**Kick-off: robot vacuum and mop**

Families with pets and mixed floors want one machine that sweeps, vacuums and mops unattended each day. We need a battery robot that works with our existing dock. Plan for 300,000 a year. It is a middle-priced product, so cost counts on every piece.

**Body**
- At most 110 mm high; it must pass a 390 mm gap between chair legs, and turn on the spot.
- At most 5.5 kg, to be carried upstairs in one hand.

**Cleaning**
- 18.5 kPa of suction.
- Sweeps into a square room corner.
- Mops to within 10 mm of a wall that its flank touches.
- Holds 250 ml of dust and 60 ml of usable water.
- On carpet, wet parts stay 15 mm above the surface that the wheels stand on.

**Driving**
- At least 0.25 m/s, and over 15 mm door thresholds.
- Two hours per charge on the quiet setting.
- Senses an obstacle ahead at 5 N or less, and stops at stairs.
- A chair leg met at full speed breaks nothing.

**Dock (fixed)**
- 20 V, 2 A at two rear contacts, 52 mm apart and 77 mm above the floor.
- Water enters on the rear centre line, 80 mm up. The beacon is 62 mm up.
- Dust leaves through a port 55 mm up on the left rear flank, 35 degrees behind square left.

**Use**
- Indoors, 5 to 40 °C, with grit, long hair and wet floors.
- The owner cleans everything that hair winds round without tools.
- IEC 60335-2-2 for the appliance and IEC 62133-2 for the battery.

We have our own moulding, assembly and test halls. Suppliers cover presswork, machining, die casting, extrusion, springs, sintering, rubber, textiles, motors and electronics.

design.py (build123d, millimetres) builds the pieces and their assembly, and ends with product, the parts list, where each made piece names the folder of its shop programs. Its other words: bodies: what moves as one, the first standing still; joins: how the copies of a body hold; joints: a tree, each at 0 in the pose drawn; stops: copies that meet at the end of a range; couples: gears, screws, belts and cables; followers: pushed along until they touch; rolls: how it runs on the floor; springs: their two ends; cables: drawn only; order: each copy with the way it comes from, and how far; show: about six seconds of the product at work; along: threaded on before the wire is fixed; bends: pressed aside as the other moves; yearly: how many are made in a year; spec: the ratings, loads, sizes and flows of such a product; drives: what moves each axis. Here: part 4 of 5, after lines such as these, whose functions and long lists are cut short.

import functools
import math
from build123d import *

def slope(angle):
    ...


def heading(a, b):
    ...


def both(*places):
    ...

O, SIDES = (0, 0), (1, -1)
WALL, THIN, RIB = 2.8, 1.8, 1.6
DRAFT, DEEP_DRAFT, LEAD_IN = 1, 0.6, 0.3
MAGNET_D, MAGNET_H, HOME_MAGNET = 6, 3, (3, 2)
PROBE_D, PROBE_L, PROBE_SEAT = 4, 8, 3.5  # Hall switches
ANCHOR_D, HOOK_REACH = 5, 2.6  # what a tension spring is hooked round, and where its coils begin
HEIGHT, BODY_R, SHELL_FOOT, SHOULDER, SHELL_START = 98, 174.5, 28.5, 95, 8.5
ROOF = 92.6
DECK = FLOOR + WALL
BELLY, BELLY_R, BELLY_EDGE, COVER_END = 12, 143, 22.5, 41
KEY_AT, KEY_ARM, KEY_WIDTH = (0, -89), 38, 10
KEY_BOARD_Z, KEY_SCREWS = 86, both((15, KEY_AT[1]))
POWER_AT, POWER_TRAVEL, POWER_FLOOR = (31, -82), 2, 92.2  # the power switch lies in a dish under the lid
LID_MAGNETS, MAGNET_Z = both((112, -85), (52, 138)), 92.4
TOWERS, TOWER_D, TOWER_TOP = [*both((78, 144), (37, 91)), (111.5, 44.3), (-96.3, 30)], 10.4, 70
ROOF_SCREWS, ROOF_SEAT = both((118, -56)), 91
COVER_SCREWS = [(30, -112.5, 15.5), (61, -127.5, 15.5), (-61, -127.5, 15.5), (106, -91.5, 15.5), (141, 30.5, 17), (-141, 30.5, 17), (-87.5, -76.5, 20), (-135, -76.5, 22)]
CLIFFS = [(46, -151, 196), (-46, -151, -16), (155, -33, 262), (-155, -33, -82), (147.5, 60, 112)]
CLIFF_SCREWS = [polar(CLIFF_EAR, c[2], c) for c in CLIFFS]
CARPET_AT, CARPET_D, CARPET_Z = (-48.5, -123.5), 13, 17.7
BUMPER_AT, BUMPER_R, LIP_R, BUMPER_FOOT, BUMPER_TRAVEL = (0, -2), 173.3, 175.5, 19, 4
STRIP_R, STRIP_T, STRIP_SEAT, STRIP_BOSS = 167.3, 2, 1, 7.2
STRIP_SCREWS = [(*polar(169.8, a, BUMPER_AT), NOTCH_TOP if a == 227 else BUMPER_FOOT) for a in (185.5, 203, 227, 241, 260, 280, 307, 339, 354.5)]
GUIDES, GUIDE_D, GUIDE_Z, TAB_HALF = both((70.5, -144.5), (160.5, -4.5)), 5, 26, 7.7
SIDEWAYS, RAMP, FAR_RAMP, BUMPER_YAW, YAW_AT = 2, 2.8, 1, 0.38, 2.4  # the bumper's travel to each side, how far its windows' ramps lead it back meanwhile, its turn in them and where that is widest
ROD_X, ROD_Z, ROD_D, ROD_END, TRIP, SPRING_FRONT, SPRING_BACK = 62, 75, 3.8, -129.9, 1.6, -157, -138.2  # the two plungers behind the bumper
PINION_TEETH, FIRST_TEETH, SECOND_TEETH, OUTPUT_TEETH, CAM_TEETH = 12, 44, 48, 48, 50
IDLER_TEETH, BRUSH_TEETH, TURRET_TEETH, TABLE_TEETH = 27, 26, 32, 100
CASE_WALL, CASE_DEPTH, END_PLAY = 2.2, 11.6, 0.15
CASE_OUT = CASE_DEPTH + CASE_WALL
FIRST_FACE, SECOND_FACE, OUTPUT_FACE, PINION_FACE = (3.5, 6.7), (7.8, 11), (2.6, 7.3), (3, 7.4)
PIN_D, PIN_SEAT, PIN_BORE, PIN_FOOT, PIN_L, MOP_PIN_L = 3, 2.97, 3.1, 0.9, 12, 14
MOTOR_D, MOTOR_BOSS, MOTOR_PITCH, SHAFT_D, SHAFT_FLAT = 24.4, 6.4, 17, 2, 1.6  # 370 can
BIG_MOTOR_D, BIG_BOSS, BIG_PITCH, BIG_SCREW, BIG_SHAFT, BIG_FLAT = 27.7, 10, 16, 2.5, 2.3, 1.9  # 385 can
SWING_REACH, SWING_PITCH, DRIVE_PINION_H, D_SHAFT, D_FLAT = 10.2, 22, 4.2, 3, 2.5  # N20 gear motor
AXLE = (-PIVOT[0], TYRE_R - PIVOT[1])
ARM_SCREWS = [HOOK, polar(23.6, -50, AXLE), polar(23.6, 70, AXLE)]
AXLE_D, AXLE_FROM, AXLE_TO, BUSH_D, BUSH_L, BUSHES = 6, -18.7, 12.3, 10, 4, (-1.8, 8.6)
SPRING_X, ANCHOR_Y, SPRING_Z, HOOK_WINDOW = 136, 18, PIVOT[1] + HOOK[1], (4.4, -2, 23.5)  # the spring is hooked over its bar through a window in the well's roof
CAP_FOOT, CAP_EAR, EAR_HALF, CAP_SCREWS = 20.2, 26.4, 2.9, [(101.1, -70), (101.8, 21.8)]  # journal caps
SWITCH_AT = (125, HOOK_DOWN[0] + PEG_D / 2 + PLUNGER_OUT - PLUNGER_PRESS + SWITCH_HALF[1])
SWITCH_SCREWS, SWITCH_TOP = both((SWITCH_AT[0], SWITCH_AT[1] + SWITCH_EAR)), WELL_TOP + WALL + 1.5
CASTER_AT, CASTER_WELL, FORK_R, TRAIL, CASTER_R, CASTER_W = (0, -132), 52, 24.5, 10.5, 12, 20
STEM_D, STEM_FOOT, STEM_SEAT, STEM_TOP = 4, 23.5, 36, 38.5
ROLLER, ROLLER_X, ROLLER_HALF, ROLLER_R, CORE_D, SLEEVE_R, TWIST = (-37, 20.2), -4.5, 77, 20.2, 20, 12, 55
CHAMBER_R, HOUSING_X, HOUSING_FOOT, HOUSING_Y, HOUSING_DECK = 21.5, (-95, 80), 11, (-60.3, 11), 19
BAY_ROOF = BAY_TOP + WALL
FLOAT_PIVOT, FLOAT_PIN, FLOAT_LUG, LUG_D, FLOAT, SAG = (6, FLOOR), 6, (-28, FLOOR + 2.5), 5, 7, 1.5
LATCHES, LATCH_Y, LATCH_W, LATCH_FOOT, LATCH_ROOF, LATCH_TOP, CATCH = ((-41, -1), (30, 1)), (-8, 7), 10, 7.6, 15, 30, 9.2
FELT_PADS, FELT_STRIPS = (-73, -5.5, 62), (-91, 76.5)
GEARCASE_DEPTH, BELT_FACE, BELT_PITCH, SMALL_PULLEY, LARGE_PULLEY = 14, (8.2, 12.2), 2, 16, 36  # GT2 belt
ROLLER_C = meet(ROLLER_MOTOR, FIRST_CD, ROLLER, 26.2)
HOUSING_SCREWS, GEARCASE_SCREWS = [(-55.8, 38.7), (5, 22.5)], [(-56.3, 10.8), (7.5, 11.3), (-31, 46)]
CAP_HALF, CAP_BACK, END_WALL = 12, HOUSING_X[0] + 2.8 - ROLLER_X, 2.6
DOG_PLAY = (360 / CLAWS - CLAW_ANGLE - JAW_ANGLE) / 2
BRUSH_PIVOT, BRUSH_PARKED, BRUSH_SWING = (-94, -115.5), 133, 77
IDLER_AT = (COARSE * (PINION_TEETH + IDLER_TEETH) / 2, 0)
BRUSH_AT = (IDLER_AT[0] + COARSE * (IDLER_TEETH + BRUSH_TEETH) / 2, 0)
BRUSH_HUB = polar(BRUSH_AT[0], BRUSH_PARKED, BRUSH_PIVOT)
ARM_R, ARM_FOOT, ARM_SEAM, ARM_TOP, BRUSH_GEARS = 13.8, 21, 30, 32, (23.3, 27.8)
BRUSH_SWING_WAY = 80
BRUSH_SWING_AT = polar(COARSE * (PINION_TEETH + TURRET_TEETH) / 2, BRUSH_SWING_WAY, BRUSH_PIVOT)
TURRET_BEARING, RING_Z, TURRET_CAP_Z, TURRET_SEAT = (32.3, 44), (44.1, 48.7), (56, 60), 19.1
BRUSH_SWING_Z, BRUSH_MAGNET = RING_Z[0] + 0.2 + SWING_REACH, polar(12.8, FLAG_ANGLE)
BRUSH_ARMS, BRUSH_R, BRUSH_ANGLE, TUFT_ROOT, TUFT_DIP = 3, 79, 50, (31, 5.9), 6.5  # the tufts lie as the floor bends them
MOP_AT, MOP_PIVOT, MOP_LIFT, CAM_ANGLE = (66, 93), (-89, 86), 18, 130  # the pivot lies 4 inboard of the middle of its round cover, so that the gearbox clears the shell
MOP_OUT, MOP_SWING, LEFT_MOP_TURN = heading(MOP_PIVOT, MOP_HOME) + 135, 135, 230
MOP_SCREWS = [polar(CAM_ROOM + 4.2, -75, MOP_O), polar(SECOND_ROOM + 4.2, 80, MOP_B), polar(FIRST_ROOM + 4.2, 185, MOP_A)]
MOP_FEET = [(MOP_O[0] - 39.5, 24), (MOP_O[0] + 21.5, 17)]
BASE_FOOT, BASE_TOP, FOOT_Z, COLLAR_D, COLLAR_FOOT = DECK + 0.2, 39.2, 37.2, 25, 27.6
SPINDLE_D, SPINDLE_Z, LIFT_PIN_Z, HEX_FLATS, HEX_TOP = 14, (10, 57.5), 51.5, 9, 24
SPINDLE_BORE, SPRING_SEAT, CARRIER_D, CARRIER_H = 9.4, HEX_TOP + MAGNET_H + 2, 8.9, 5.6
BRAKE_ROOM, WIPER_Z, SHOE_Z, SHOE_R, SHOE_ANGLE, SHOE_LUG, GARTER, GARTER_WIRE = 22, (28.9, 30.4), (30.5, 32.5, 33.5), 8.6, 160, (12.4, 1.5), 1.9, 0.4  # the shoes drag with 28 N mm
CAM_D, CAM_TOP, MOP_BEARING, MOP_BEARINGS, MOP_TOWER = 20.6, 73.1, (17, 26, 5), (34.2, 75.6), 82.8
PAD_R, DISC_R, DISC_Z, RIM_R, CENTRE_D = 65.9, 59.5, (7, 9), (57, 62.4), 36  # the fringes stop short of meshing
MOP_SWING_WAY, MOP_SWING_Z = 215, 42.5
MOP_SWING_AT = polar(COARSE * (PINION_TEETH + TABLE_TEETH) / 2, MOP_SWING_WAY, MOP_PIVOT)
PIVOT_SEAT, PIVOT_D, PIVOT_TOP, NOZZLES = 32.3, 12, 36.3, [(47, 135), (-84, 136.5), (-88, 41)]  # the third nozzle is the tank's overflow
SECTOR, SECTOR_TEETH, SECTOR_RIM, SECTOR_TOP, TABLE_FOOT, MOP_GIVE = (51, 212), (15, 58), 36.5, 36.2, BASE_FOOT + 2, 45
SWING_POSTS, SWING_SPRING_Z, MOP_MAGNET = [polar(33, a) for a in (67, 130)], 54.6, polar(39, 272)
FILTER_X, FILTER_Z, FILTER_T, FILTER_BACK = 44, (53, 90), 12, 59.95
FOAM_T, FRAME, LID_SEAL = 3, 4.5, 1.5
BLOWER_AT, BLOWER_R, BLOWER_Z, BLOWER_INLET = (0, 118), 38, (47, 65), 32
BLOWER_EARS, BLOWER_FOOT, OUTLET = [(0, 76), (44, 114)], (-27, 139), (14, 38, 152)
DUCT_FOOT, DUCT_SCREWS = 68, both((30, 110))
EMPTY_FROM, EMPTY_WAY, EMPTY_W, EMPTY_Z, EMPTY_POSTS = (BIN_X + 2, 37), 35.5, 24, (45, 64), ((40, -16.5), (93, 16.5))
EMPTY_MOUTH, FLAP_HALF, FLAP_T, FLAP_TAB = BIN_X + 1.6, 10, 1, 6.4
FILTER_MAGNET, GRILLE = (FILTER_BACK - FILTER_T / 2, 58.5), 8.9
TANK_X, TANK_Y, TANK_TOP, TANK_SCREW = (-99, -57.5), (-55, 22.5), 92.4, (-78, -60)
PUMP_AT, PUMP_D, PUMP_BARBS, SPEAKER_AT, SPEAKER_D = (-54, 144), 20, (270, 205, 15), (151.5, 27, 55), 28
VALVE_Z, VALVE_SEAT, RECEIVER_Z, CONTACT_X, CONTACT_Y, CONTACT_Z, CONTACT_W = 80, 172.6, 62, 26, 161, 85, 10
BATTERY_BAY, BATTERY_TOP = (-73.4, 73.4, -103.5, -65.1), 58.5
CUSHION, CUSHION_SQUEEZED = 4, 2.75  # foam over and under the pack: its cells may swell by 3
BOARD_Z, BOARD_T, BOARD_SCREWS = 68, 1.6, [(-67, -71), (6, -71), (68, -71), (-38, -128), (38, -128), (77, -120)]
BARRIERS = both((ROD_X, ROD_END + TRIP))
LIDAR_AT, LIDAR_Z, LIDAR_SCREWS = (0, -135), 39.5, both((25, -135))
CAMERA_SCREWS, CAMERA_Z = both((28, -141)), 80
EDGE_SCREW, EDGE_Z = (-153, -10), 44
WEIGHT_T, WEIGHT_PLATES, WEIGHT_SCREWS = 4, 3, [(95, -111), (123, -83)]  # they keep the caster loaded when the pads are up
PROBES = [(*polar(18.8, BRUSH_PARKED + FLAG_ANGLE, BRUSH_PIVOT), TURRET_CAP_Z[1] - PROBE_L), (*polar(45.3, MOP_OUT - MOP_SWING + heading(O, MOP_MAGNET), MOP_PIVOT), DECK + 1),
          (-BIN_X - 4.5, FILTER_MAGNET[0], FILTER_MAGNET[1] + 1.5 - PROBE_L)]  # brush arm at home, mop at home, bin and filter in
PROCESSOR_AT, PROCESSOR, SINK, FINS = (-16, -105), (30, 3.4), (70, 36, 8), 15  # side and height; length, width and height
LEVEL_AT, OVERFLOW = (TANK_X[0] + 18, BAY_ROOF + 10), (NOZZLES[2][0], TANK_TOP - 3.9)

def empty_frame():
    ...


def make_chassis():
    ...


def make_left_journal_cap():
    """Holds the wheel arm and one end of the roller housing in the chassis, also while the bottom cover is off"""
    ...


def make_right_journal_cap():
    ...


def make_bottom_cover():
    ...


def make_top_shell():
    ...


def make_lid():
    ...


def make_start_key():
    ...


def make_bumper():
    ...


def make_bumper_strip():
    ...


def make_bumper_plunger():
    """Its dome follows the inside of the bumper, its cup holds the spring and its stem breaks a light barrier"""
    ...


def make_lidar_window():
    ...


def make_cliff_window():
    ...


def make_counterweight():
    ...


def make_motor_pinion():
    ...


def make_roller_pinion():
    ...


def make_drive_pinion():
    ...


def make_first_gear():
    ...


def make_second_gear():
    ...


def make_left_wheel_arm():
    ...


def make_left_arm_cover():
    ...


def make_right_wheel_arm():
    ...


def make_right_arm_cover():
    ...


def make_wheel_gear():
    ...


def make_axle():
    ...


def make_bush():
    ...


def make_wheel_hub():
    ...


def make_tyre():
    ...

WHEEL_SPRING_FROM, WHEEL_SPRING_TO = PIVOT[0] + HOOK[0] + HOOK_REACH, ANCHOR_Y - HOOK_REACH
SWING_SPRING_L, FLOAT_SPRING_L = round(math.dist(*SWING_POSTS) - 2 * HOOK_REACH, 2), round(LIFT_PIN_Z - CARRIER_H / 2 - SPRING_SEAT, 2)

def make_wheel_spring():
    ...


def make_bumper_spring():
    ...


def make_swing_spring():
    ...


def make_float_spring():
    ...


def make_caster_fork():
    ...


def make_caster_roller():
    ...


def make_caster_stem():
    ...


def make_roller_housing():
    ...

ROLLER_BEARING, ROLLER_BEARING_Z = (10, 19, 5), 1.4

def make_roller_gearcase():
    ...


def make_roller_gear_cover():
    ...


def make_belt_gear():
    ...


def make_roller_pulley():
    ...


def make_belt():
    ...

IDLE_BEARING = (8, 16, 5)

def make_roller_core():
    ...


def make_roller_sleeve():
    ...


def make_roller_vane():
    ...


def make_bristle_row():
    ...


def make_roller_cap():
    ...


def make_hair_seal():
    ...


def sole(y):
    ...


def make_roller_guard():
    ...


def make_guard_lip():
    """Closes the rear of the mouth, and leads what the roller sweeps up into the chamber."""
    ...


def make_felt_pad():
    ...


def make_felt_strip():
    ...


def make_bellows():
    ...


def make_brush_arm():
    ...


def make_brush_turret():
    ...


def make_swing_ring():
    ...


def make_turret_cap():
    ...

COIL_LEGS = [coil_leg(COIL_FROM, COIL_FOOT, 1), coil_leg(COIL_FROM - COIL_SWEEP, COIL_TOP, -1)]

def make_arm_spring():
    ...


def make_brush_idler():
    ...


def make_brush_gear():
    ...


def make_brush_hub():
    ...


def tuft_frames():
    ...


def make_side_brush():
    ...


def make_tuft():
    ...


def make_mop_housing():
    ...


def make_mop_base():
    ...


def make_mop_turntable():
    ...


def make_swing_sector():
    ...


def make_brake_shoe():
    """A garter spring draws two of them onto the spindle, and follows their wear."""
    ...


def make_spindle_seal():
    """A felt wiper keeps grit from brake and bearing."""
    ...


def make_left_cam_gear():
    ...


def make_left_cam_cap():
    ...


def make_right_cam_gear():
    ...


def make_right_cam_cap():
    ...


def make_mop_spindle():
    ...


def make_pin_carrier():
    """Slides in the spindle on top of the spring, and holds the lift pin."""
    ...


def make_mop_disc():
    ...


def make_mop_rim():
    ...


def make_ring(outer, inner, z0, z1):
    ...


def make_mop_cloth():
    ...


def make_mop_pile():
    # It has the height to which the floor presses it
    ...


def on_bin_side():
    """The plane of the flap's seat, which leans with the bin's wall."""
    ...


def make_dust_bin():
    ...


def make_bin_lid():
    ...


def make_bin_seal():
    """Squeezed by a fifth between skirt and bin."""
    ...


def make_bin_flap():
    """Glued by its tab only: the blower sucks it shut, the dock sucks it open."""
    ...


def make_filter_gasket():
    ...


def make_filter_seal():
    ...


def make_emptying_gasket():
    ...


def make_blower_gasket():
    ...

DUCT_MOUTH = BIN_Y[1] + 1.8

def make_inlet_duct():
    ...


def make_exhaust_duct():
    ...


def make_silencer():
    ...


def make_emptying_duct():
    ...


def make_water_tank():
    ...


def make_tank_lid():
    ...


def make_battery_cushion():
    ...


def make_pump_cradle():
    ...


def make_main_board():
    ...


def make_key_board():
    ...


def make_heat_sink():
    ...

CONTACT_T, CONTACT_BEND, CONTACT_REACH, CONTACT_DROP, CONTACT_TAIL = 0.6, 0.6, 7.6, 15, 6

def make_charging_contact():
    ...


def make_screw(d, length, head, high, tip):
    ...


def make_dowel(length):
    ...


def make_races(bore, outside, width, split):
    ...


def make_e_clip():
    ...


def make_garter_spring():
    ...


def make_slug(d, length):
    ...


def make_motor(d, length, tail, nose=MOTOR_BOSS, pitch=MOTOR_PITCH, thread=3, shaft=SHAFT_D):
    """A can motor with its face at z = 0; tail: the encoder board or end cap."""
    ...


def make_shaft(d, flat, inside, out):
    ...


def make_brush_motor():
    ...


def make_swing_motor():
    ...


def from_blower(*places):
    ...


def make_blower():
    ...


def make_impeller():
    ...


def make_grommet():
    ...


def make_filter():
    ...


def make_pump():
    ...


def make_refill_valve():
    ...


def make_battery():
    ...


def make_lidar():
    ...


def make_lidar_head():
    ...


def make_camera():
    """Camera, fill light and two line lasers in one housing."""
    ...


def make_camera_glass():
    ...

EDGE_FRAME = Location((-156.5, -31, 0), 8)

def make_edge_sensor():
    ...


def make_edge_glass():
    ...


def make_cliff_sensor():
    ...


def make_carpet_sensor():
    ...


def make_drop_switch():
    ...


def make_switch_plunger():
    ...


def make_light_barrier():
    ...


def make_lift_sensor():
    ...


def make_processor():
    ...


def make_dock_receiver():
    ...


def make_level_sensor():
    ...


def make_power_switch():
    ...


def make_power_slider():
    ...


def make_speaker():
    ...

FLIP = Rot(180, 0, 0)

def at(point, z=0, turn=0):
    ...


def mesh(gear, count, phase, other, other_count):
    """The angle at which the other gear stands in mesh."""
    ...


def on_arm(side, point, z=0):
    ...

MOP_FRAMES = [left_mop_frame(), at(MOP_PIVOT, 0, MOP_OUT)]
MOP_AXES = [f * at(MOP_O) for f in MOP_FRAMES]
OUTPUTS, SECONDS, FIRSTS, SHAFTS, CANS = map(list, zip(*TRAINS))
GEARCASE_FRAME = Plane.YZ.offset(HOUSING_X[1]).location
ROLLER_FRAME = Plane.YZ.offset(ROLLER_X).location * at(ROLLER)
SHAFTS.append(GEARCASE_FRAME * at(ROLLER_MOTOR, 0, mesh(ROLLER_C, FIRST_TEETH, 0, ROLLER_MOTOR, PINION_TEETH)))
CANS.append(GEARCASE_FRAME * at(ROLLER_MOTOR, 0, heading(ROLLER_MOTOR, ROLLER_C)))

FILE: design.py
BRUSH_FRAME = at(BRUSH_PIVOT, 0, BRUSH_PARKED)
BRUSH_AXIS = BRUSH_FRAME * at(BRUSH_AT, 0, BRUSH_ANGLE)
IDLER_TURN = mesh(BRUSH_AT, BRUSH_TEETH, BRUSH_ANGLE, IDLER_AT, IDLER_TEETH)
BRUSH_CAN = BRUSH_FRAME * at(O, ARM_TOP) * FLIP
SWING_CANS = [at(BRUSH_SWING_AT, BRUSH_SWING_Z, BRUSH_SWING_WAY) * FLIP, at(MOP_SWING_AT, MOP_SWING_Z, MOP_SWING_WAY) * FLIP]
SWING_SHAFTS = [at(BRUSH_SWING_AT, BRUSH_SWING_Z, mesh(BRUSH_PIVOT, TURRET_TEETH, BRUSH_PARKED, BRUSH_SWING_AT, PINION_TEETH)) * FLIP,
                at(MOP_SWING_AT, MOP_SWING_Z, mesh(MOP_PIVOT, TABLE_TEETH, MOP_OUT, MOP_SWING_AT, PINION_TEETH)) * FLIP]
BRUSH_SHAFT = BRUSH_FRAME * at(O, ARM_TOP, mesh(IDLER_AT, IDLER_TEETH, IDLER_TURN, O, PINION_TEETH)) * FLIP
BRUSH_REACH = ARM_TOP - BRUSH_GEARS[0]
SWING_SPRING_FRAME = MOP_FRAMES[1] * at(SWING_POSTS[0], SWING_SPRING_Z, heading(*SWING_POSTS)) * Rot(0, 90, 0) * Pos(0, 0, HOOK_REACH)
CASTER_AXIS = Plane.YZ.location * at((CASTER_AT[1] + TRAIL, CASTER_R))
CONTACTS = [at(p, CONTACT_Z, heading(O, p) - 90) for p in both((CONTACT_X, CONTACT_Y))]
REARWARD = Rot(-90, 0, 0)


def on_sole(x, y):
    return Pos(x, y, sole(y)) * Rot(math.degrees(math.atan(sole(y + 0.5) - sole(y - 0.5))), 0, 0)


if __name__ == "__main__":
    screw, short_screw, long_screw, weight_screw = (make_screw(2.9, length, 5.5, 2.4, 2.3) for length in (9.5, 6.5, 13, 19))
    small_screw, m3x5, m2x4 = make_screw(2.2, 6.5, 4.2, 1.8, 1.75), make_screw(3, 5, 5.6, 2.4, 0.35), make_screw(2, 4, 4, 1.6, 0.25)
    long_small_screw, m3x8, sleeve, plunger = make_screw(2.2, 9.5, 4.2, 1.8, 1.75), make_screw(3, 8, 5.6, 2.4, 0.35), make_ring(4, 3.1, -1.5, 3), make_switch_plunger()
    washer, magnet, gear_pin, mop_pin, lift_pin = make_ring(7, 3.2, 0, 0.5), make_slug(MAGNET_D, MAGNET_H), make_dowel(PIN_L), make_dowel(MOP_PIN_L), make_dowel(20)
    cliff_window, cliff_sensor, counterweight, contact = make_cliff_window(), make_cliff_sensor(), make_counterweight(), make_charging_contact()
    motor_pinion, drive_pinion, first_gear, second_gear = make_motor_pinion(), make_drive_pinion(), make_first_gear(), make_second_gear()
    wheel_gear, axle, bush, wheel_hub, tyre = make_wheel_gear(), make_axle(), make_bush(), make_wheel_hub(), make_tyre()
    wheel_spring, bumper_spring, drop_switch, light_barrier = make_wheel_spring(), make_bumper_spring(), make_drop_switch(), make_light_barrier()
    wheel_motor, mop_motor, swing_motor = make_motor(MOTOR_D, 26, 3), make_motor(MOTOR_D, 31, 2), make_swing_motor()
    shaft, swing_shaft = make_shaft(SHAFT_D, SHAFT_FLAT, 23, PINION_FACE[1] + 0.2), make_shaft(D_SHAFT, D_FLAT, 7.9, SWING_REACH)
    mop_housing, spindle, mop_disc, mop_rim, mop_cloth, mop_pile = make_mop_housing(), make_mop_spindle(), make_mop_disc(), make_mop_rim(), make_mop_cloth(), make_mop_pile()
    hook_ring, seal, lift_sensor, grommet = make_ring(107, 91, 6, DISC_Z[0]), make_spindle_seal(), make_lift_sensor(), make_grommet()
    mop_races, drive_races, idle_races = make_races(*MOP_BEARING, 19.9), make_races(*ROLLER_BEARING, 12.9), make_races(*IDLE_BEARING, 10.6)
    vane, bristle_row, hair_seal, felt_pad, felt_strip, tuft = make_roller_vane(), make_bristle_row(), make_hair_seal(), make_felt_pad(), make_felt_strip(), make_tuft()
    brake_shoe, garter, pin_carrier, float_spring, bumper_plunger = make_brake_shoe(), make_garter_spring(), make_pin_carrier(), make_float_spring(), make_bumper_plunger()
    home_magnet, probe, cushion, m2_5x5 = make_slug(*HOME_MAGNET), make_slug(PROBE_D, PROBE_L), make_battery_cushion(), make_screw(BIG_SCREW, 5, 5, 2.1, 0.3)
    assembly = Compound(children=[
        Location() * make_chassis(),  # Chassis-1
        Location() * make_bottom_cover(),  # Bottom cover-1
        Location() * make_left_journal_cap(),  # Left journal cap-1
        Location() * make_right_journal_cap(),  # Right journal cap-1
        *[at(p, CAP_EAR) * FLIP * small_screw for p in both(*CAP_SCREWS)],  # Journal cap screw
        Location() * make_top_shell(),  # Top shell-1
        Location() * make_lid(),  # Lid-1
        Location() * make_start_key(),  # Start key-1
        *[at(p, z) * magnet for z in (MAGNET_Z - MAGNET_H - 0.1, MAGNET_Z) for p in LID_MAGNETS],  # Lid magnet
        *[at(p, TOWER_TOP - WALL) * FLIP * screw for p in TOWERS],  # Shell screw
        *[at(p, ROOF_SEAT) * screw for p in ROOF_SCREWS],  # Roof screw
        *[Pos(*p) * FLIP * screw for p in COVER_SCREWS],  # Cover screw
        Location() * make_bumper(),  # Bumper-1
        Location() * make_bumper_strip(),  # Bumper strip-1
        Location() * make_lidar_window(),  # Lidar window-1
        *[Pos(x, y, z - STRIP_SEAT) * FLIP * small_screw for x, y, z in STRIP_SCREWS],  # Strip screw
        *[Pos(s * ROD_X, SPRING_FRONT, ROD_Z) * REARWARD * bumper_spring for s in SIDES],  # Bumper spring
        *[Pos(s * ROD_X, SPRING_FRONT, ROD_Z) * REARWARD * bumper_plunger for s in SIDES],  # Bumper plunger
        *[at(c, 0, c[2]) * cliff_window for c in CLIFFS],  # Cliff window
        *[at(c, 0, c[2]) * cliff_sensor for c in CLIFFS],  # Cliff sensor
        *[at(p, DECK + 1.2) * small_screw for p in CLIFF_SCREWS],  # Cliff screw
        at(CARPET_AT) * make_carpet_sensor(),  # Carpet sensor-1
        *[Pos(0, 0, DECK + k * WEIGHT_T) * counterweight for k in range(WEIGHT_PLATES)],  # Counterweight
        *[at(p, DECK + WEIGHT_PLATES * WEIGHT_T) * weight_screw for p in WEIGHT_SCREWS],  # Weight screw
        *[p * motor_pinion for p in SHAFTS[:4]],  # Motor pinion
        *[p * first_gear for p in FIRSTS],  # First gear
        *[p * second_gear for p in SECONDS],  # Second gear
        *[p * Pos(0, 0, PIN_FOOT) * gear_pin for pair in zip(FIRSTS[:2], SECONDS[:2]) for p in pair],  # Gear pin
        *[p * Pos(0, 0, PIN_FOOT) * mop_pin for pair in zip(FIRSTS[2:], SECONDS[2:]) for p in pair],  # Mop gear pin
        *[p * Pos(0, s * MOTOR_PITCH / 2, CASE_WALL) * m3x5 for p in CANS[:4] for s in SIDES],  # Motor screw
        on_arm(1, O) * make_left_wheel_arm(),  # Left wheel arm-1
        on_arm(-1, O) * make_right_wheel_arm(),  # Right wheel arm-1
        on_arm(1, O) * make_left_arm_cover(),  # Left arm cover-1
        on_arm(-1, O) * make_right_arm_cover(),  # Right arm cover-1
        *[on_arm(s, p, CASE_OUT) * long_small_screw for s in SIDES for p in ARM_SCREWS],  # Arm screw
        *[p * wheel_motor for p in CANS[:2]],  # Wheel motor
        *[p * shaft for p in SHAFTS[:2]],  # Wheel motor rotor
        *[on_arm(s, AXLE, z) * bush for s in SIDES for z in BUSHES],  # Bush
        *[p * wheel_gear for p in OUTPUTS[:2]],  # Wheel gear
        *[p * axle for p in OUTPUTS[:2]],  # Axle
        *[p * wheel_hub for p in OUTPUTS[:2]],  # Wheel hub
        *[p * tyre for p in OUTPUTS[:2]],  # Tyre
        *[Pos(s * SPRING_X, WHEEL_SPRING_FROM, SPRING_Z) * REARWARD * wheel_spring for s in SIDES],  # Wheel spring
        *[at(p) * drop_switch for p in both(SWITCH_AT)],  # Drop switch
        *[at(p) * plunger for p in both(SWITCH_AT)],  # Drop switch plunger
        *[at(p, SWITCH_TOP) * small_screw for p in SWITCH_SCREWS],  # Switch screw
        at(CASTER_AT) * make_caster_fork(),  # Caster fork-1
        at(CASTER_AT) * make_caster_stem(),  # Caster stem-1
        at(CASTER_AT, STEM_SEAT + 0.12) * make_e_clip(),  # Caster clip-1
        CASTER_AXIS * make_caster_roller(),  # Caster roller-1
        CASTER_AXIS * Pos(0, 0, -13) * make_dowel(26),  # Caster pin-1
        Location() * make_roller_housing(),  # Roller housing-1
        GEARCASE_FRAME * make_roller_gearcase(),  # Roller gearcase-1
        GEARCASE_FRAME * make_roller_gear_cover(),  # Roller gear cover-1
        *[GEARCASE_FRAME * at(p, GEARCASE_DEPTH + 2) * small_screw for p in GEARCASE_SCREWS],  # Gearcase screw

        *[GEARCASE_FRAME * at(p, (p[1] - HOUSING_FOOT) * slope(DEEP_DRAFT) - END_WALL) * FLIP * long_small_screw for p in HOUSING_SCREWS],  # Housing screw
        CANS[4] * make_motor(BIG_MOTOR_D, 38, 2, BIG_BOSS, BIG_PITCH, BIG_SCREW, BIG_SHAFT),  # Roller motor-1
        SHAFTS[4] * make_shaft(BIG_SHAFT, BIG_FLAT, 35, PINION_FACE[1] + 0.2),  # Roller motor rotor-1
        SHAFTS[4] * make_roller_pinion(),  # Roller pinion-1
        *[CANS[4] * Pos(0, s * BIG_PITCH / 2, CASE_WALL) * m2_5x5 for s in SIDES],  # Roller motor screw
        GEARCASE_FRAME * at(ROLLER_C) * make_belt_gear(),  # Belt gear-1
        GEARCASE_FRAME * at(ROLLER_C, PIN_FOOT) * make_dowel(14),  # Belt gear pin-1
        GEARCASE_FRAME * at(ROLLER) * make_roller_pulley(),  # Roller pulley-1
        GEARCASE_FRAME * make_belt(),  # Belt-1
        GEARCASE_FRAME * at(ROLLER, ROLLER_BEARING_Z) * drive_races[0],  # Drive bearing inner-1
        GEARCASE_FRAME * at(ROLLER, ROLLER_BEARING_Z) * drive_races[1],  # Drive bearing outer-1
        ROLLER_FRAME * make_roller_core(),  # Roller core-1
        ROLLER_FRAME * make_roller_sleeve(),  # Roller sleeve-1
        *[ROLLER_FRAME * Rot(0, 0, a) * vane for a in (0, 180)],  # Roller vane
        *[ROLLER_FRAME * Rot(0, 0, a) * bristle_row for a in (90, 270)],  # Bristle row
        ROLLER_FRAME * Pos(0, 0, -ROLLER_HALF) * idle_races[0],  # Idle bearing inner-1
        ROLLER_FRAME * Pos(0, 0, -ROLLER_HALF) * idle_races[1],  # Idle bearing outer-1
        ROLLER_FRAME * make_roller_cap(),  # Roller cap-1
        *[p * hair_seal for p in (ROLLER_FRAME * Pos(0, 0, -ROLLER_HALF - 1.6), GEARCASE_FRAME * at(ROLLER, -END_WALL - 1.6))],  # Hair seal
        Location() * make_roller_guard(),  # Roller guard-1
        Location() * make_guard_lip(),  # Guard lip-1
        *[on_sole(x, sum(LATCH_Y) / 2) * felt_pad for x in FELT_PADS],  # Felt pad
        *[on_sole(x, ROLLER[0]) * felt_strip for x in FELT_STRIPS],  # Felt strip
        Location() * make_bellows(),  # Bellows-1
        BRUSH_FRAME * make_brush_arm(),  # Brush arm-1
        BRUSH_FRAME * make_brush_turret(),  # Brush turret-1
        BRUSH_FRAME * make_swing_ring(),  # Swing ring-1
        BRUSH_FRAME * make_arm_spring(),  # Arm spring-1
        BRUSH_FRAME * make_turret_cap(),  # Turret cap-1
        BRUSH_CAN * make_brush_motor(),  # Brush motor-1
        BRUSH_SHAFT * make_shaft(D_SHAFT, D_FLAT, 9.9, BRUSH_REACH),  # Brush motor output-1
        *[BRUSH_CAN * Pos(0, s * 5.5, ARM_TOP - ARM_SEAM) * m2x4 for s in SIDES],  # Brush motor screw
        *[p * Pos(0, 0, reach - DRIVE_PINION_H) * drive_pinion for p, reach in zip((*SWING_SHAFTS, BRUSH_SHAFT), (SWING_REACH, SWING_REACH, BRUSH_REACH))],  # Drive pinion
        BRUSH_FRAME * at(IDLER_AT, 0, IDLER_TURN) * make_brush_idler(),  # Brush idler-1
        BRUSH_FRAME * at(IDLER_AT, ARM_FOOT + 0.9) * make_dowel(8),  # Idler pin-1
        BRUSH_AXIS * make_brush_gear(),  # Brush gear-1
        BRUSH_AXIS * make_brush_hub(),  # Brush hub-1
        BRUSH_AXIS * make_side_brush(),  # Side brush-1
        *[BRUSH_AXIS * f * tuft for f in tuft_frames()],  # Tuft
        *[p * swing_motor for p in SWING_CANS],  # Swing motor
        *[p * swing_shaft for p in SWING_SHAFTS],  # Swing motor output
        *[p * Pos(0, s * SWING_PITCH / 2, -1.2) * FLIP * small_screw for p in SWING_CANS for s in SIDES],  # Swing motor screw
        MOP_FRAMES[0] * make_mop_base(),  # Mop base-1
        MOP_FRAMES[1] * make_mop_turntable(),  # Mop turntable-1
        MOP_FRAMES[1] * make_swing_sector(),  # Swing sector-1
        SWING_SPRING_FRAME * make_swing_spring(),  # Swing spring-1
        *[MOP_FRAMES[1] * at(p, SWING_SPRING_Z + 0.8) * washer for p in SWING_POSTS],  # Anchor washer
        *[MOP_FRAMES[1] * at(p, SWING_SPRING_Z + 1.3) * small_screw for p in SWING_POSTS],  # Anchor screw
        *[p * home_magnet for p in (BRUSH_FRAME * at(BRUSH_MAGNET, TURRET_CAP_Z[1] - HOME_MAGNET[1]), MOP_FRAMES[1] * at(MOP_MAGNET, TABLE_FOOT + 3 - HOME_MAGNET[1]))],  # Home magnet
        *[Pos(*p) * probe for p in PROBES],  # Hall switch
        *[MOP_FRAMES[0] * at(p, BASE_TOP + 1) * screw for p in MOP_FEET],  # Mop base screw
        at(MOP_PIVOT, PIVOT_SEAT) * FLIP * washer,  # Pivot washer-1
        at(MOP_PIVOT, PIVOT_SEAT - 0.5) * FLIP * short_screw,  # Pivot screw-1
        *[f * mop_housing for f in MOP_FRAMES],  # Mop housing
        *[f * at(p, BASE_TOP + 2) * small_screw for f in MOP_FRAMES for p in MOP_SCREWS],  # Mop screw
        *[p * mop_motor for p in CANS[2:4]],  # Mop motor
        *[p * shaft for p in SHAFTS[2:4]],  # Mop motor rotor
        *[p * Pos(0, 0, z) * mop_races[0] for p in MOP_AXES for z in MOP_BEARINGS],  # Mop bearing inner
        *[p * Pos(0, 0, z) * mop_races[1] for p in MOP_AXES for z in MOP_BEARINGS],  # Mop bearing outer
        *[p * Pos(0, 0, WIPER_Z[0]) * seal for p in MOP_AXES],  # Spindle seal
        *[p * Rot(0, 0, a) * brake_shoe for p in MOP_AXES for a in (0, 180)],  # Brake shoe
        *[p * Pos(0, 0, SHOE_Z[1] - GARTER / 2) * garter for p in MOP_AXES],  # Garter spring
        *[p * Pos(0, 0, MOP_TOWER) * lift_sensor for p in MOP_AXES],  # Lift sensor
        MOP_AXES[0] * make_left_cam_gear(),  # Left cam gear-1
        MOP_AXES[1] * make_right_cam_gear(),  # Right cam gear-1
        MOP_AXES[0] * make_left_cam_cap(),  # Left cam cap-1
        MOP_AXES[1] * make_right_cam_cap(),  # Right cam cap-1
        *[p * spindle for p in MOP_AXES],  # Mop spindle
        *[p * Pos(-10, 0, LIFT_PIN_Z) * Rot(0, 90, 0) * lift_pin for p in MOP_AXES],  # Lift pin
        *[p * pin_carrier for p in MOP_AXES],  # Pin carrier
        *[p * Pos(0, 0, SPRING_SEAT) * float_spring for p in MOP_AXES],  # Float spring
        *[p * Pos(0, 0, z) * magnet for p in MOP_AXES for z in (HEX_TOP + 0.1, HEX_TOP - MAGNET_H)],  # Mop magnet
        *[p * mop_disc for p in MOP_AXES],  # Mop disc
        *[p * mop_rim for p in MOP_AXES],  # Mop rim
        *[p * hook_ring for p in MOP_AXES],  # Hook and loop ring
        *[p * mop_cloth for p in MOP_AXES],  # Mop cloth
        *[p * mop_pile for p in MOP_AXES],  # Mop pile
        Location() * make_dust_bin(),  # Dust bin-1
        Location() * make_bin_lid(),  # Bin lid-1
        Location() * make_bin_seal(),  # Bin seal-1
        on_bin_side().location * make_bin_flap(),  # Bin flap-1
        Plane.XZ.offset(-FILTER_BACK).location * make_filter(),  # Filter-1
        Pos(-FILTER_X, *FILTER_MAGNET) * Rot(0, 90, 0) * magnet,  # Filter magnet-1
        Plane.XZ.offset(-FILTER_BACK - FOAM_T).location * make_filter_seal(),  # Filter seal-1
        Plane.XZ.offset(-DUCT_MOUTH).location * make_filter_gasket(),  # Filter gasket-1
        Location() * make_inlet_duct(),  # Inlet duct-1
        *[at(p, DUCT_FOOT + 2.5) * m3x8 for p in DUCT_SCREWS],  # Duct screw
        at(BLOWER_AT) * make_blower(),  # Blower-1
        at(BLOWER_AT) * make_impeller(),  # Blower impeller-1
        at(BLOWER_AT, BLOWER_Z[1]) * make_blower_gasket(),  # Blower gasket-1
        *[at(p, BLOWER_Z[0]) * grommet for p in BLOWER_EARS],  # Blower grommet
        *[at(p, BLOWER_Z[0]) * sleeve for p in BLOWER_EARS],  # Grommet sleeve
        *[at(p, BLOWER_Z[0] + 3) * long_screw for p in BLOWER_EARS],  # Blower screw
        at(BLOWER_FOOT, 33) * FLIP * m3x8,  # Blower foot screw-1
        Location() * make_exhaust_duct(),  # Exhaust duct-1
        Plane.XZ.offset(-OUTLET[2] - 11.5).location * make_silencer(),  # Silencer-1
        empty_frame() * make_emptying_duct(),  # Emptying duct-1
        Plane.YZ.offset(EMPTY_MOUTH - FOAM_T).location * make_emptying_gasket(),  # Emptying gasket-1
        *[empty_frame() * at(p, EMPTY_Z[0] + 8) * screw for p in EMPTY_POSTS],  # Emptying duct screw
        Location() * make_water_tank(),  # Water tank-1
        Location() * make_tank_lid(),  # Tank lid-1
        at(TANK_SCREW, BAY_ROOF + 10) * screw,  # Tank screw-1
        at(PUMP_AT, DECK) * make_pump_cradle(),  # Pump cradle-1
        at(PUMP_AT, DECK + 2) * make_pump(),  # Pump-1
        Pos(0, VALVE_SEAT, VALVE_Z) * Rot(90, 0, 0) * make_refill_valve(),  # Refill valve-1
        Location() * make_battery(),  # Battery-1
        *[Pos(0, 0, z) * cushion for z in (BATTERY_TOP - CUSHION, BELLY + WALL)],  # Battery cushion
        Pos(0, 0, BOARD_Z) * make_main_board(),  # Main board-1
        *[at(p, BOARD_Z + BOARD_T) * screw for p in BOARD_SCREWS],  # Board screw
        *[at(p, BOARD_Z + BOARD_T) * light_barrier for p in BARRIERS],  # Light barrier
        at(PROCESSOR_AT, BOARD_Z + BOARD_T) * make_processor(),  # Processor-1
        at(PROCESSOR_AT, BOARD_Z + BOARD_T + PROCESSOR[1]) * Rot(90, 0, 0) * make_heat_sink(),  # Heat sink-1
        Pos(0, BODY_R - 0.4, RECEIVER_Z) * Rot(90, 0, 0) * make_dock_receiver(),  # Dock receiver-1
        Pos(LEVEL_AT[0], TANK_Y[1] + THIN, LEVEL_AT[1]) * REARWARD * make_level_sensor(),  # Level sensor-1
        Pos(0, 0, KEY_BOARD_Z) * make_key_board(),  # Key board-1
        Pos(KEY_AT[0], KEY_AT[1] - 7, 0) * make_ring(5.6, 5, KEY_BOARD_Z + BOARD_T, ROOF + 0.3),  # Touch spring-1
        *[at(p, KEY_BOARD_Z) * FLIP * small_screw for p in KEY_SCREWS],  # Key board screw
        at(POWER_AT, KEY_BOARD_Z + BOARD_T) * make_power_switch(),  # Power switch-1
        at(POWER_AT, KEY_BOARD_Z + BOARD_T) * make_power_slider(),  # Power switch slider-1
        *[p * contact for p in CONTACTS],  # Charging contact
        *[p * Pos(0, 0, -CONTACT_T) * FLIP * short_screw for p in CONTACTS],  # Contact screw
        at(LIDAR_AT, LIDAR_Z) * make_lidar(),  # Lidar-1
        at(LIDAR_AT, LIDAR_Z) * make_lidar_head(),  # Lidar head-1
        *[at(p, LIDAR_Z + 2) * screw for p in LIDAR_SCREWS],  # Lidar screw
        Location() * make_camera(),  # Camera-1
        Location() * make_camera_glass(),  # Camera glass-1
        *[at(p, CAMERA_Z - 2) * FLIP * screw for p in CAMERA_SCREWS],  # Camera screw
        EDGE_FRAME * make_edge_sensor(),  # Edge sensor-1
        EDGE_FRAME * make_edge_glass(),  # Edge sensor glass-1
        at(EDGE_SCREW, EDGE_Z + 2) * screw,  # Edge sensor screw-1
        Pos(*SPEAKER_AT) * Rot(0, 90, 0) * make_speaker(),  # Speaker-1
    ])


# ---------------------------------------------------------------- the product
UP, DOWN, LEFT, RIGHT, FRONT, REAR = [0, 0, 1], [0, 0, -1], [1, 0, 0], [-1, 0, 0], [0, -1, 0], [0, 1, 0]
BLACK, CHARCOAL, BLUE, PALE, WHITE = "#1d1e21 plastic", "#2c2e32 plastic", "#1c46d2 plastic", "#b9bcc4 plastic", "#ece9e0 plastic"


def n(name, *numbers):
    return [f"{name}-{k}" for k in numbers or (1,)]


def all_of(name, count):
    return n(name, *range(1, count + 1))


def xyz(place):
    return [round(v, 3) for v in place.position]


def made(material, finish, *names, **words):
    return {name: {"folder": name.lower().replace(" ", "_"), "material": material, "finish": finish, **words} for name in names}


def bought(what, *names, **words):
    return {name: {"bought": what, **words} for name in names}


def unit(what, grams, finish, name, moving, tapped=(), d=3, moving_grams=0.7):
    threads = [{"male": False, "d": d, "pitch": {2: 0.4, 2.5: 0.45, 3: 0.5}[d], "from": a, "to": b} for a, b in tapped]
    return {name: {"bought": what, "grams": grams - moving_grams, "finish": finish, **({"threads": threads} if threads else {})}, moving: {"bought": what, "grams": moving_grams, "finish": "steel" if finish == "steel" else CHARCOAL}}


def face_holes(pitch):
    return [([0, s * pitch / 2, 0], [0, s * pitch / 2, -4]) for s in SIDES]


def put(copies, way=None, travel=40, **words):
    return {"put": [copies] if isinstance(copies, str) else copies, **({"from": way, "travel": travel} if way else {}), **words}


def group(name, *steps):
    return {"group": name, "steps": list(steps)}


def hinge(name, on, point, axis, moves=None, **words):
    return {"name": name, "type": "hinge", "on": on, "moves": moves or name, "at": point, "axis": axis, **words}


def couple(follows, drive, ratio, follower, driver):
    return {"follows": follows, "drive": drive, "ratio": ratio, "between": [follower, driver]}


pieces = {
    **made("PC-ABS V0", BLACK, "Chassis"),
    **made("PC-ABS", CHARCOAL, "Top shell", "Bumper"),
    **made("ABS", "#24262b plastic", "Lid"),
    **made("ABS V0", BLACK, "Bottom cover"),
    **made("ABS", BLACK, "Bumper strip", "Roller housing", "Roller guard", "Inlet duct", "Exhaust duct", "Emptying duct"),
    **made("PC", "#d8c3b8 plastic", "Start key"),
    **made("PC", "#0b0b0d plastic", "Lidar window"),
    **made("PC", "#44474c plastic", "Cliff window"),
    **made("ABS", "clear", "Dust bin", "Bin lid"),
    **made("ABS", WHITE, "Water tank", "Tank lid"),
    **made("PA6-GF30", BLACK, "Left wheel arm", "Right wheel arm", "Left arm cover", "Right arm cover", "Mop housing", "Mop base", "Mop turntable", "Roller gearcase", "Left journal cap", "Right journal cap"),
    **made("PA6", "#d9d2b8 plastic", "Motor pinion", "Roller pinion", "Drive pinion", "Second gear", "Brush gear", "Brake shoe", "Pin carrier", "Turret cap"),
    **made("PA6", BLACK, "Caster fork", "Roller gear cover"),
    **made("acetal (POM)", WHITE, "First gear", "Wheel gear", "Belt gear", "Roller pulley", "Brush idler", "Left cam gear", "Right cam gear", "Left cam cap", "Right cam cap", "Swing ring", "Swing sector", "Bumper plunger"),
    **made("acetal (POM)", BLACK, "Wheel hub", "Caster roller", "Roller cap", "Mop spindle"),
    **made("acetal (POM)", BLUE, "Brush hub"),
    **made("ABS", BLUE, "Roller core"),
    **made("PA6", PALE, "Brush arm", "Brush turret"),
    **made("ABS", "#c9ccd6 plastic", "Mop disc"),
    **made("TPU", "#77787c plastic", "Tyre"),
    **made("TPU", BLACK, "Side brush"),
    **made("TPE", BLUE, "Roller sleeve", "Mop rim"),
    **made("TPE", BLACK, "Roller vane", "Bellows", "Guard lip", "Bin seal"),
    **made("silicone", "#55585c plastic", "Pump cradle"),
    **made("rubber EPDM", "black rubber", "Bin flap"),
    **made("foam", "#3a3a3c plastic", "Filter gasket", "Filter seal", "Emptying gasket", "Blower gasket", "Silencer", "Battery cushion"),
    **made("felt", "#18181a plastic", "Felt pad", "Felt strip", "Hair seal", "Spindle seal"),
    **made("fabric", "#d5d3d8 plastic", "Mop cloth"),
    **made("cold-heading steel C10C", "zinc steel", "Axle", "Caster stem"),
    **made("sintered bronze", "bronze", "Bush"),
    **made("steel DC01", "zinc steel", "Counterweight"),
    **made("brass C260", "nickel", "Charging contact"),
    **made("stainless steel 304", "stainless steel", "Wheel spring", "Bumper spring", "Swing spring", "Float spring", "Arm spring"),
    **made("aluminium 6063-T6", "aluminium", "Heat sink"),
    **made("FR4", "green", "Main board", "Key board"),
    **bought("TAPPING 2.9x9.5", "Shell screw", "Roof screw", "Cover screw", "Emptying duct screw", "Tank screw", "Camera screw", "Edge sensor screw", "Mop base screw", "Lidar screw", "Board screw", finish="blackened steel"),
    **bought("TAPPING 2.9x6.5", "Pivot screw", "Contact screw", finish="blackened steel"),
    **bought("TAPPING 2.9x13", "Blower screw"), **bought("TAPPING 2.9x19", "Weight screw"),
    **bought("TAPPING 2.2x6.5", "Strip screw", "Anchor screw", "Gearcase screw", "Swing motor screw", "Mop screw", "Key board screw", "Cliff screw", "Switch screw", "Journal cap screw", finish="blackened steel"),
    **bought("TAPPING 2.2x9.5", "Arm screw", "Housing screw", finish="blackened steel"),
    # The metric screws come with a patch of thread lock.
    **bought("ISO7045 M3x5", "Motor screw"),
    **bought("ISO7045 M3x8", "Duct screw", "Blower foot screw"),
    **bought("ISO7045 M2.5x5", "Roller motor screw"),
    **bought("ISO7045 M2x4", "Brush motor screw"),
    **bought("ISO7089 M3", "Anchor washer", "Pivot washer"),
    **bought("DIN6799 3.2", "Caster clip"),
    **bought("ISO2338 3x12", "Gear pin"), **bought("ISO2338 3x14", "Mop gear pin", "Belt gear pin"), **bought("ISO2338 3x8", "Idler pin"),
    **bought("grooved pin 3 x 20, grooved in the middle", "Lift pin", grams=1.1, finish="stainless steel", material="stainless steel"),
    **bought("grooved pin 3 x 26, grooved at one end", "Caster pin", grams=1.4, finish="stainless steel", material="stainless steel"),
    **bought("MAGNET 6x3", "Lid magnet", "Mop magnet", "Filter magnet"), **bought("MAGNET 3x2", "Home magnet"),
    **bought("garter spring 16 x 1.9, stainless wire 0.4, 4 N", "Garter spring", grams=0.6, finish="stainless steel", material="stainless steel", flexible=True),
    **bought("BEARING 6803", "Mop bearing inner", "Mop bearing outer"),
    **bought("BEARING 6800", "Drive bearing inner", "Drive bearing outer"),
    **bought("BEARING 688", "Idle bearing inner", "Idle bearing outer"),
    **unit("DC motor 370, 14.4 V 4 W 4700 rpm, knurled D shaft, with eight-pole Hall encoder", 56, "steel", "Wheel motor", "Wheel motor rotor", face_holes(MOTOR_PITCH)),
    **unit("DC motor 370, 14.4 V 7 W 11000 rpm, knurled D shaft", 58, "steel", "Mop motor", "Mop motor rotor", face_holes(MOTOR_PITCH)),
    **unit("DC motor 385, 14.4 V 16 W 10700 rpm, knurled D shaft", 85, "steel", "Roller motor", "Roller motor rotor", face_holes(BIG_PITCH), BIG_SCREW),
    **unit("gear motor 16 mm, 20:1, 14.4 V 1.5 W 430 rpm, knurled D shaft", 34, "steel", "Brush motor", "Brush motor output", face_holes(11), 2),
    **unit("gear motor N20 with flange and encoder, 150:1, 12 V 1 W 120 rpm, knurled D shaft", 14, "steel", "Swing motor", "Swing motor output"),
    **unit("brushless blower motor 14.4 V 100 W, 18500 Pa, inlet 32 mm", 250, CHARCOAL, "Blower", "Blower impeller",
           [([x, y, DUCT_FOOT + 0.5], [x, y, BLOWER_Z[1] - 3.5]) for x, y in from_blower(*DUCT_SCREWS)] + [([x, y, 35], [x, y, 42]) for x, y in from_blower(BLOWER_FOOT)], moving_grams=12),
    **unit("time-of-flight lidar scanner with motor, 5 V 1.5 W", 60, BLACK, "Lidar", "Lidar head", moving_grams=18),
    **bought("camera module 960p with two line lasers, 5 V 1 W", "Camera", grams=42, finish=BLACK),
    **bought("camera module 960p with two line lasers, 5 V 1 W", "Camera glass", grams=2, finish="#4a4d55 plastic"),
    **bought("3D edge sensor module, 5 V 0.3 W", "Edge sensor", grams=14, finish=BLACK),
    **bought("3D edge sensor module, 5 V 0.3 W", "Edge sensor glass", grams=1, finish="#4a4650 plastic"),
    **bought("infrared cliff sensor, 3.3 V 0.05 W", "Cliff sensor", grams=3, finish=BLACK),
    **bought("ultrasonic carpet sensor 300 kHz, 5 V 0.1 W", "Carpet sensor", grams=4, finish=CHARCOAL),
    **bought("reflective lift sensor, 3.3 V 0.03 W", "Lift sensor", grams=1, finish=BLACK),
    **bought("slotted light barrier, 3.3 V 0.03 W", "Light barrier", grams=1, finish=BLACK),
    **unit("detector switch with sprung plunger, 3 mm travel, changes over at 1 mm, 30 V 0.1 A", 1.2, BLACK, "Drop switch", "Drop switch plunger", moving_grams=0.1),
    **unit("slide switch with detent, 2 mm travel, 30 V 0.1 A", 0.4, BLACK, "Power switch", "Power switch slider", moving_grams=0.1),
    **bought("Hall switch in a 4 x 8 sleeve, 3.3 V 0.01 W", "Hall switch", grams=0.3, finish=BLACK),
    **bought("touch spring 5.6 x 7, tinned", "Touch spring", grams=0.1, finish="steel", material="spring steel", flexible=True),
    **bought("processor module with memory and radio, 30 x 30, 5 V 3 W", "Processor", grams=8, finish="steel"),
    **bought("infrared dock receiver, 3.3 V 0.01 W", "Dock receiver", grams=1, finish="#0b0b0d plastic"),
    **bought("optical water level sensor, 3.3 V 0.03 W", "Level sensor", grams=0.6, finish=BLACK),
    **bought("loudspeaker 28 mm, 4 ohm 2 W", "Speaker", grams=18, finish=BLACK),
    **bought("lithium-ion pouch pack 14.4 V 6400 mAh with protection board, fuse and thermistor", "Battery", grams=520, finish="#2f66c4 plastic"),
    **bought("peristaltic water pump with two outlets, 5 V 1 W", "Pump", grams=36, finish=WHITE),
    **bought("refill check valve for 2.5 x 4 silicone tube", "Refill valve", grams=2, finish=CHARCOAL, material="ABS"),
    **bought("washable pleated filter 88 x 37 x 12", "Filter", grams=14, finish=WHITE),
    **bought("toothed belt GT2 106 x 4", "Belt", grams=1, finish="black rubber", material="rubber"),
    **bought("rubber grommet 4 x 8", "Blower grommet", grams=0.3, finish="black rubber", material="rubber"),
    **bought("spacer sleeve 3.1 x 4 x 4.5", "Grommet sleeve", grams=0.2, finish="brass", material="brass"),

    **bought("antistatic nylon bristle strip", "Bristle row", grams=2, finish="#8d8e92 plastic", material="PA6", flexible=True),
    **bought("nylon bristle tuft 48 long", "Tuft", grams=0.2, finish=BLACK, material="PA6", flexible=True),
    **bought("hook-and-loop ring, self-adhesive", "Hook and loop ring", grams=3, finish=WHITE, material="fabric"),
    **bought("chenille microfibre pile", "Mop pile", grams=18, finish="#dedce2 plastic", material="fabric"),
}

bodies = {
    "chassis": n("Chassis"),
    "bumper": n("Bumper") + n("Bumper strip") + n("Lidar window") + all_of("Strip screw", len(STRIP_SCREWS)),
    "caster": n("Caster fork") + n("Caster stem") + n("Caster clip") + n("Caster pin"),
    "caster roller": n("Caster roller"),
    "roller float": [*n("Roller housing"), *n("Roller gearcase"), *n("Roller gear cover"), *all_of("Gearcase screw", 3), *n("Housing screw", 1, 2), *n("Roller motor"), *n("Roller motor screw", 1, 2), *n("Belt gear pin"), *n("Belt"),
                     *n("Drive bearing outer"), *n("Idle bearing inner"), *n("Roller cap"), *n("Hair seal", 1, 2), *n("Roller guard"), *n("Guard lip"), *all_of("Felt pad", 3), *n("Felt strip", 1, 2)],
    "roller": [*n("Roller core"), *n("Roller sleeve"), *n("Roller vane", 1, 2), *n("Bristle row", 1, 2), *n("Idle bearing outer")],
    "roller pulley": n("Roller pulley") + n("Drive bearing inner"),
    "belt gear": n("Belt gear"),
    "roller rotor": n("Roller motor rotor") + n("Roller pinion"),
    "brush arm": [*n("Brush arm"), *n("Brush turret"), *n("Brush motor"), *n("Brush motor screw", 1, 2), *n("Idler pin"), *n("Turret cap"), *n("Home magnet")],
    "swing ring": n("Swing ring"),
    "side brush": [*n("Brush gear"), *n("Brush hub"), *n("Side brush"), *all_of("Tuft", BRUSH_ARMS)],
    "brush idler": n("Brush idler"),
    "brush rotor": n("Brush motor output") + n("Drive pinion", 3),
    "brush arm rotor": n("Swing motor output") + n("Drive pinion"),
    "mop swing rotor": n("Swing motor output", 2) + n("Drive pinion", 2),
    "swing sector": n("Swing sector") + n("Anchor washer", 2) + n("Anchor screw", 2),
    "turntable": [*n("Mop turntable"), *n("Pivot washer"), *n("Pivot screw"), *n("Mop housing", 2), *n("Mop screw", 4, 5, 6), *n("Mop motor", 2), *n("Motor screw", 7, 8), *n("Mop gear pin", 3, 4),
                  *n("Mop bearing outer", 3, 4), *n("Spindle seal", 2), *n("Brake shoe", 3, 4), *n("Garter spring", 2), *n("Lift sensor", 2), *n("Anchor washer"), *n("Anchor screw"), *n("Home magnet", 2)],
    "power switch": n("Power switch slider"),
    "blower": n("Blower impeller"),
    "lidar": n("Lidar head"),
}
joints = [
    # The bumper floats: it gives way backward, and in doing so yaws and shifts sideways in its windows. A hit from one side trips that side's plunger first.
    {"name": "bumper", "type": "turn-slide", "on": "chassis", "moves": "bumper", "at": [0, GUIDES[0][1], GUIDE_Z + 1.5], "axis": REAR, "about": UP,
     "range": {"slide": [0, BUMPER_TRAVEL], "turn": [-BUMPER_YAW, BUMPER_YAW]}, "after": {"bumper.slide": YAW_AT}},
    {"name": "power switch", "type": "slide", "on": "chassis", "moves": "power switch", "at": [*POWER_AT, KEY_BOARD_Z + BOARD_T + 1.5], "axis": LEFT, "range": [-POWER_TRAVEL, 0], "holds_by": ["Power switch-1", "Power switch slider-1"]},
    hinge("caster swivel", "chassis", [*CASTER_AT, DECK], UP, "caster"),
    hinge("caster roller", "caster", xyz(CASTER_AXIS), LEFT),
    hinge("roller float", "chassis", [0, *FLOAT_PIVOT], RIGHT, range=[-SAG, FLOAT], holds_by="load", lifted=True),  # the roller rides on the floor
    hinge("roller", "roller float", xyz(GEARCASE_FRAME * at(ROLLER, ROLLER_BEARING_Z + 2)), LEFT, "roller pulley"),
    hinge("roller dog", "roller pulley", xyz(ROLLER_FRAME * Pos(0, 0, ROLLER_HALF - 1)), LEFT, "roller", range=[-DOG_PLAY, DOG_PLAY]),  # it is driven one way only, so the claws stay on the jaws
    hinge("belt gear", "roller float", xyz(GEARCASE_FRAME * at(ROLLER_C, 5)), LEFT),
    hinge("roller rotor", "roller float", xyz(SHAFTS[4]), LEFT),
    hinge("brush arm", "chassis", [*BRUSH_PIVOT, RING_Z[0]], UP, "swing ring", range=[0, BRUSH_SWING]),
    hinge("brush give", "swing ring", [*BRUSH_PIVOT, RING_Z[0] + 2], UP, "brush arm", range=[-BRUSH_SWING, 0], after={"brush arm": BRUSH_SWING}),  # only an arm that is out can be pushed in
    hinge("side brush", "brush arm", [*BRUSH_HUB, ARM_FOOT], UP),
    hinge("brush idler", "brush arm", xyz(BRUSH_FRAME * at(IDLER_AT, 25)), UP),
    hinge("brush rotor", "brush arm", xyz(BRUSH_SHAFT), UP),
    hinge("brush arm rotor", "chassis", xyz(SWING_SHAFTS[0]), UP),
    hinge("mop swing", "chassis", [*MOP_PIVOT, PIVOT_SEAT], UP, "swing sector", range=[-MOP_SWING, 0]),
    hinge("mop give", "swing sector", [*MOP_PIVOT, PIVOT_SEAT + 2], UP, "turntable", range=[-MOP_GIVE, 0]),
    hinge("mop swing rotor", "chassis", xyz(SWING_SHAFTS[1]), UP),
    hinge("blower", "chassis", [*BLOWER_AT, BLOWER_Z[0]], UP),
    hinge("lidar", "chassis", [*LIDAR_AT, LIDAR_Z + 3], UP),
]
couples = [
    {"follows": "belt gear", "drive": "roller", "between": ["Belt gear-1", "Roller pulley-1"], "belt": "Belt-1"},
    couple("roller rotor", "belt gear", -FIRST_TEETH / PINION_TEETH, "Roller pinion-1", "Belt gear-1"),
    couple("brush idler", "side brush", -BRUSH_TEETH / IDLER_TEETH, "Brush idler-1", "Brush gear-1"),
    couple("brush rotor", "brush idler", -IDLER_TEETH / PINION_TEETH, "Drive pinion-3", "Brush idler-1"),
    couple("brush arm rotor", "brush arm", -TURRET_TEETH / PINION_TEETH, "Drive pinion-1", "Swing ring-1"),
    couple("mop swing rotor", "mop swing", -TABLE_TEETH / PINION_TEETH, "Drive pinion-2", "Swing sector-1"),
]
drives = [
    {"joint": "roller", "by": ["Roller motor-1", "Roller motor rotor-1"], "rated": 0.1, "peak": 0.2, "speed": 7800},  # 8.25:1; the shunt ends the peak at 2.6 A
    {"joint": "side brush", "by": ["Brush motor-1", "Brush motor output-1"], "rated": 0.03, "peak": 0.12, "speed": 1190},  # 43:1
    {"joint": "brush arm", "by": ["Swing motor-1", "Swing motor output-1"], "rated": 0.1, "peak": 0.3, "speed": 270},  # 400:1
    {"joint": "mop swing", "by": ["Swing motor-2", "Swing motor output-2"], "rated": 0.3, "peak": 0.9, "speed": 86},  # 1250:1
    {"joint": "blower", "by": ["Blower-1", "Blower impeller-1"], "rated": 0.015, "peak": 0.025, "speed": 270000},
    {"joint": "lidar", "by": ["Lidar-1", "Lidar head-1"], "rated": 0.001, "peak": 0.003, "speed": 2160},
]
stops = [
    *[{"joint": "bumper.slide", "at": end, "between": ["Bumper strip-1", "Chassis-1"]} for end in (0, BUMPER_TRAVEL)],
    *[{"joint": "power switch", "at": end, "between": ["Power switch slider-1", "Power switch-1"]} for end in (-POWER_TRAVEL, 0)],
    *[{"joint": "roller dog", "at": end, "between": ["Roller core-1", "Roller pulley-1"]} for end in (-DOG_PLAY, DOG_PLAY)],
    *[{"joint": "brush give", "at": end, "between": ["Turret cap-1", "Swing ring-1"]} for end in (-BRUSH_SWING, 0)],
    *[{"joint": "mop give", "at": end, "between": ["Mop turntable-1", "Swing sector-1"]} for end in (-MOP_GIVE, 0)],
    {"joint": "roller float", "at": -SAG, "between": ["Roller housing-1", "Right journal cap-1"]},
    {"joint": "roller float", "at": FLOAT, "between": ["Roller housing-1", "Chassis-1"]},
]
springs = [
    {"copy": "Arm spring-1", "from": ["swing ring", xyz(BRUSH_FRAME * Pos(*COIL_LEGS[0][-1]))], "to": ["brush arm", xyz(BRUSH_FRAME * Pos(*COIL_LEGS[1][-1]))]},
    {"copy": "Swing spring-1", "from": ["turntable", xyz(SWING_SPRING_FRAME)], "to": ["swing sector", xyz(SWING_SPRING_FRAME * Pos(0, 0, SWING_SPRING_L))]},
]
# The welds are ultrasonic. Snaps and magnets let go by hand.
# A gear pin's press only stands it up for assembly; a blind hole in the cover carries its other end.
joins = [
    ["Start key-1", "Top shell-1", "glue"], ["Lidar window-1", "Bumper-1", "glue"], ["Carpet sensor-1", "Chassis-1", "glue"],
    *[[f"Lid magnet-{k}", "Top shell-1" if k < 5 else "Lid-1", "glue"] for k in range(1, 9)],
    *[[f"Lid magnet-{k}", f"Lid magnet-{k + 4}", "magnet"] for k in range(1, 5)],
    *[[f"Cliff sensor-{k}", f"Cliff window-{k}", "glue"] for k in range(1, 6)],
    ["Caster stem-1", "Caster fork-1", "press"], ["Caster pin-1", "Caster fork-1", "press"],
    ["Roller pinion-1", "Roller motor rotor-1", "press"], ["Belt gear pin-1", "Roller gearcase-1", "press"],
    ["Drive bearing outer-1", "Roller gearcase-1", "press"], ["Drive bearing inner-1", "Roller pulley-1", "press"],
    ["Idle bearing outer-1", "Roller core-1", "press"], ["Idle bearing inner-1", "Roller cap-1", "press"], ["Roller sleeve-1", "Roller core-1", "overmould"],
    *[[c, "Roller sleeve-1", "glue"] for c in n("Roller vane", 1, 2) + n("Bristle row", 1, 2)],
    ["Hair seal-1", "Roller cap-1", "press"], ["Hair seal-2", "Roller housing-1", "glue"], ["Roller guard-1", "Roller housing-1", "snap"],
    *[[c, "Roller guard-1", "glue"] for c in all_of("Felt pad", 3) + n("Felt strip", 1, 2) + n("Guard lip")],
    ["Brush arm-1", "Brush turret-1", "weld"], ["Idler pin-1", "Brush arm-1", "press"], ["Drive pinion-3", "Brush motor output-1", "press"],
    ["Turret cap-1", "Brush turret-1", "snap"], ["Home magnet-1", "Turret cap-1", "glue"], ["Home magnet-2", "Mop turntable-1", "glue"], *[[c, "Chassis-1", "glue"] for c in all_of("Hall switch", len(PROBES))],
    ["Battery cushion-1", "Chassis-1", "glue"], ["Battery cushion-2", "Bottom cover-1", "glue"], ["Power switch-1", "Key board-1", "solder"], ["Filter magnet-1", "Filter-1", "glue"],
    ["Brush hub-1", "Brush gear-1", "snap"], *[["Side brush-1", c, "overmould"] for c in n("Brush hub") + all_of("Tuft", BRUSH_ARMS)],
    ["Bin seal-1", "Bin lid-1", "glue"], ["Bin lid-1", "Dust bin-1", "snap"], ["Bin flap-1", "Dust bin-1", "glue"], ["Filter seal-1", "Filter-1", "glue"],
    ["Filter gasket-1", "Inlet duct-1", "glue"], ["Emptying gasket-1", "Emptying duct-1", "glue"], ["Touch spring-1", "Key board-1", "solder"],
    ["Exhaust duct-1", "Blower-1", "glue"], ["Silencer-1", "Exhaust duct-1", "press"], ["Tank lid-1", "Water tank-1", "weld"],
    ["Pump cradle-1", "Chassis-1", "press"], ["Pump-1", "Pump cradle-1", "press"], ["Refill valve-1", "Top shell-1", "glue"], ["Speaker-1", "Chassis-1", "glue"],
    ["Processor-1", "Main board-1", "solder"], ["Heat sink-1", "Processor-1", "glue"], ["Dock receiver-1", "Top shell-1", "glue"], ["Level sensor-1", "Tank lid-1", "glue"],
]
modules, followers = [], []
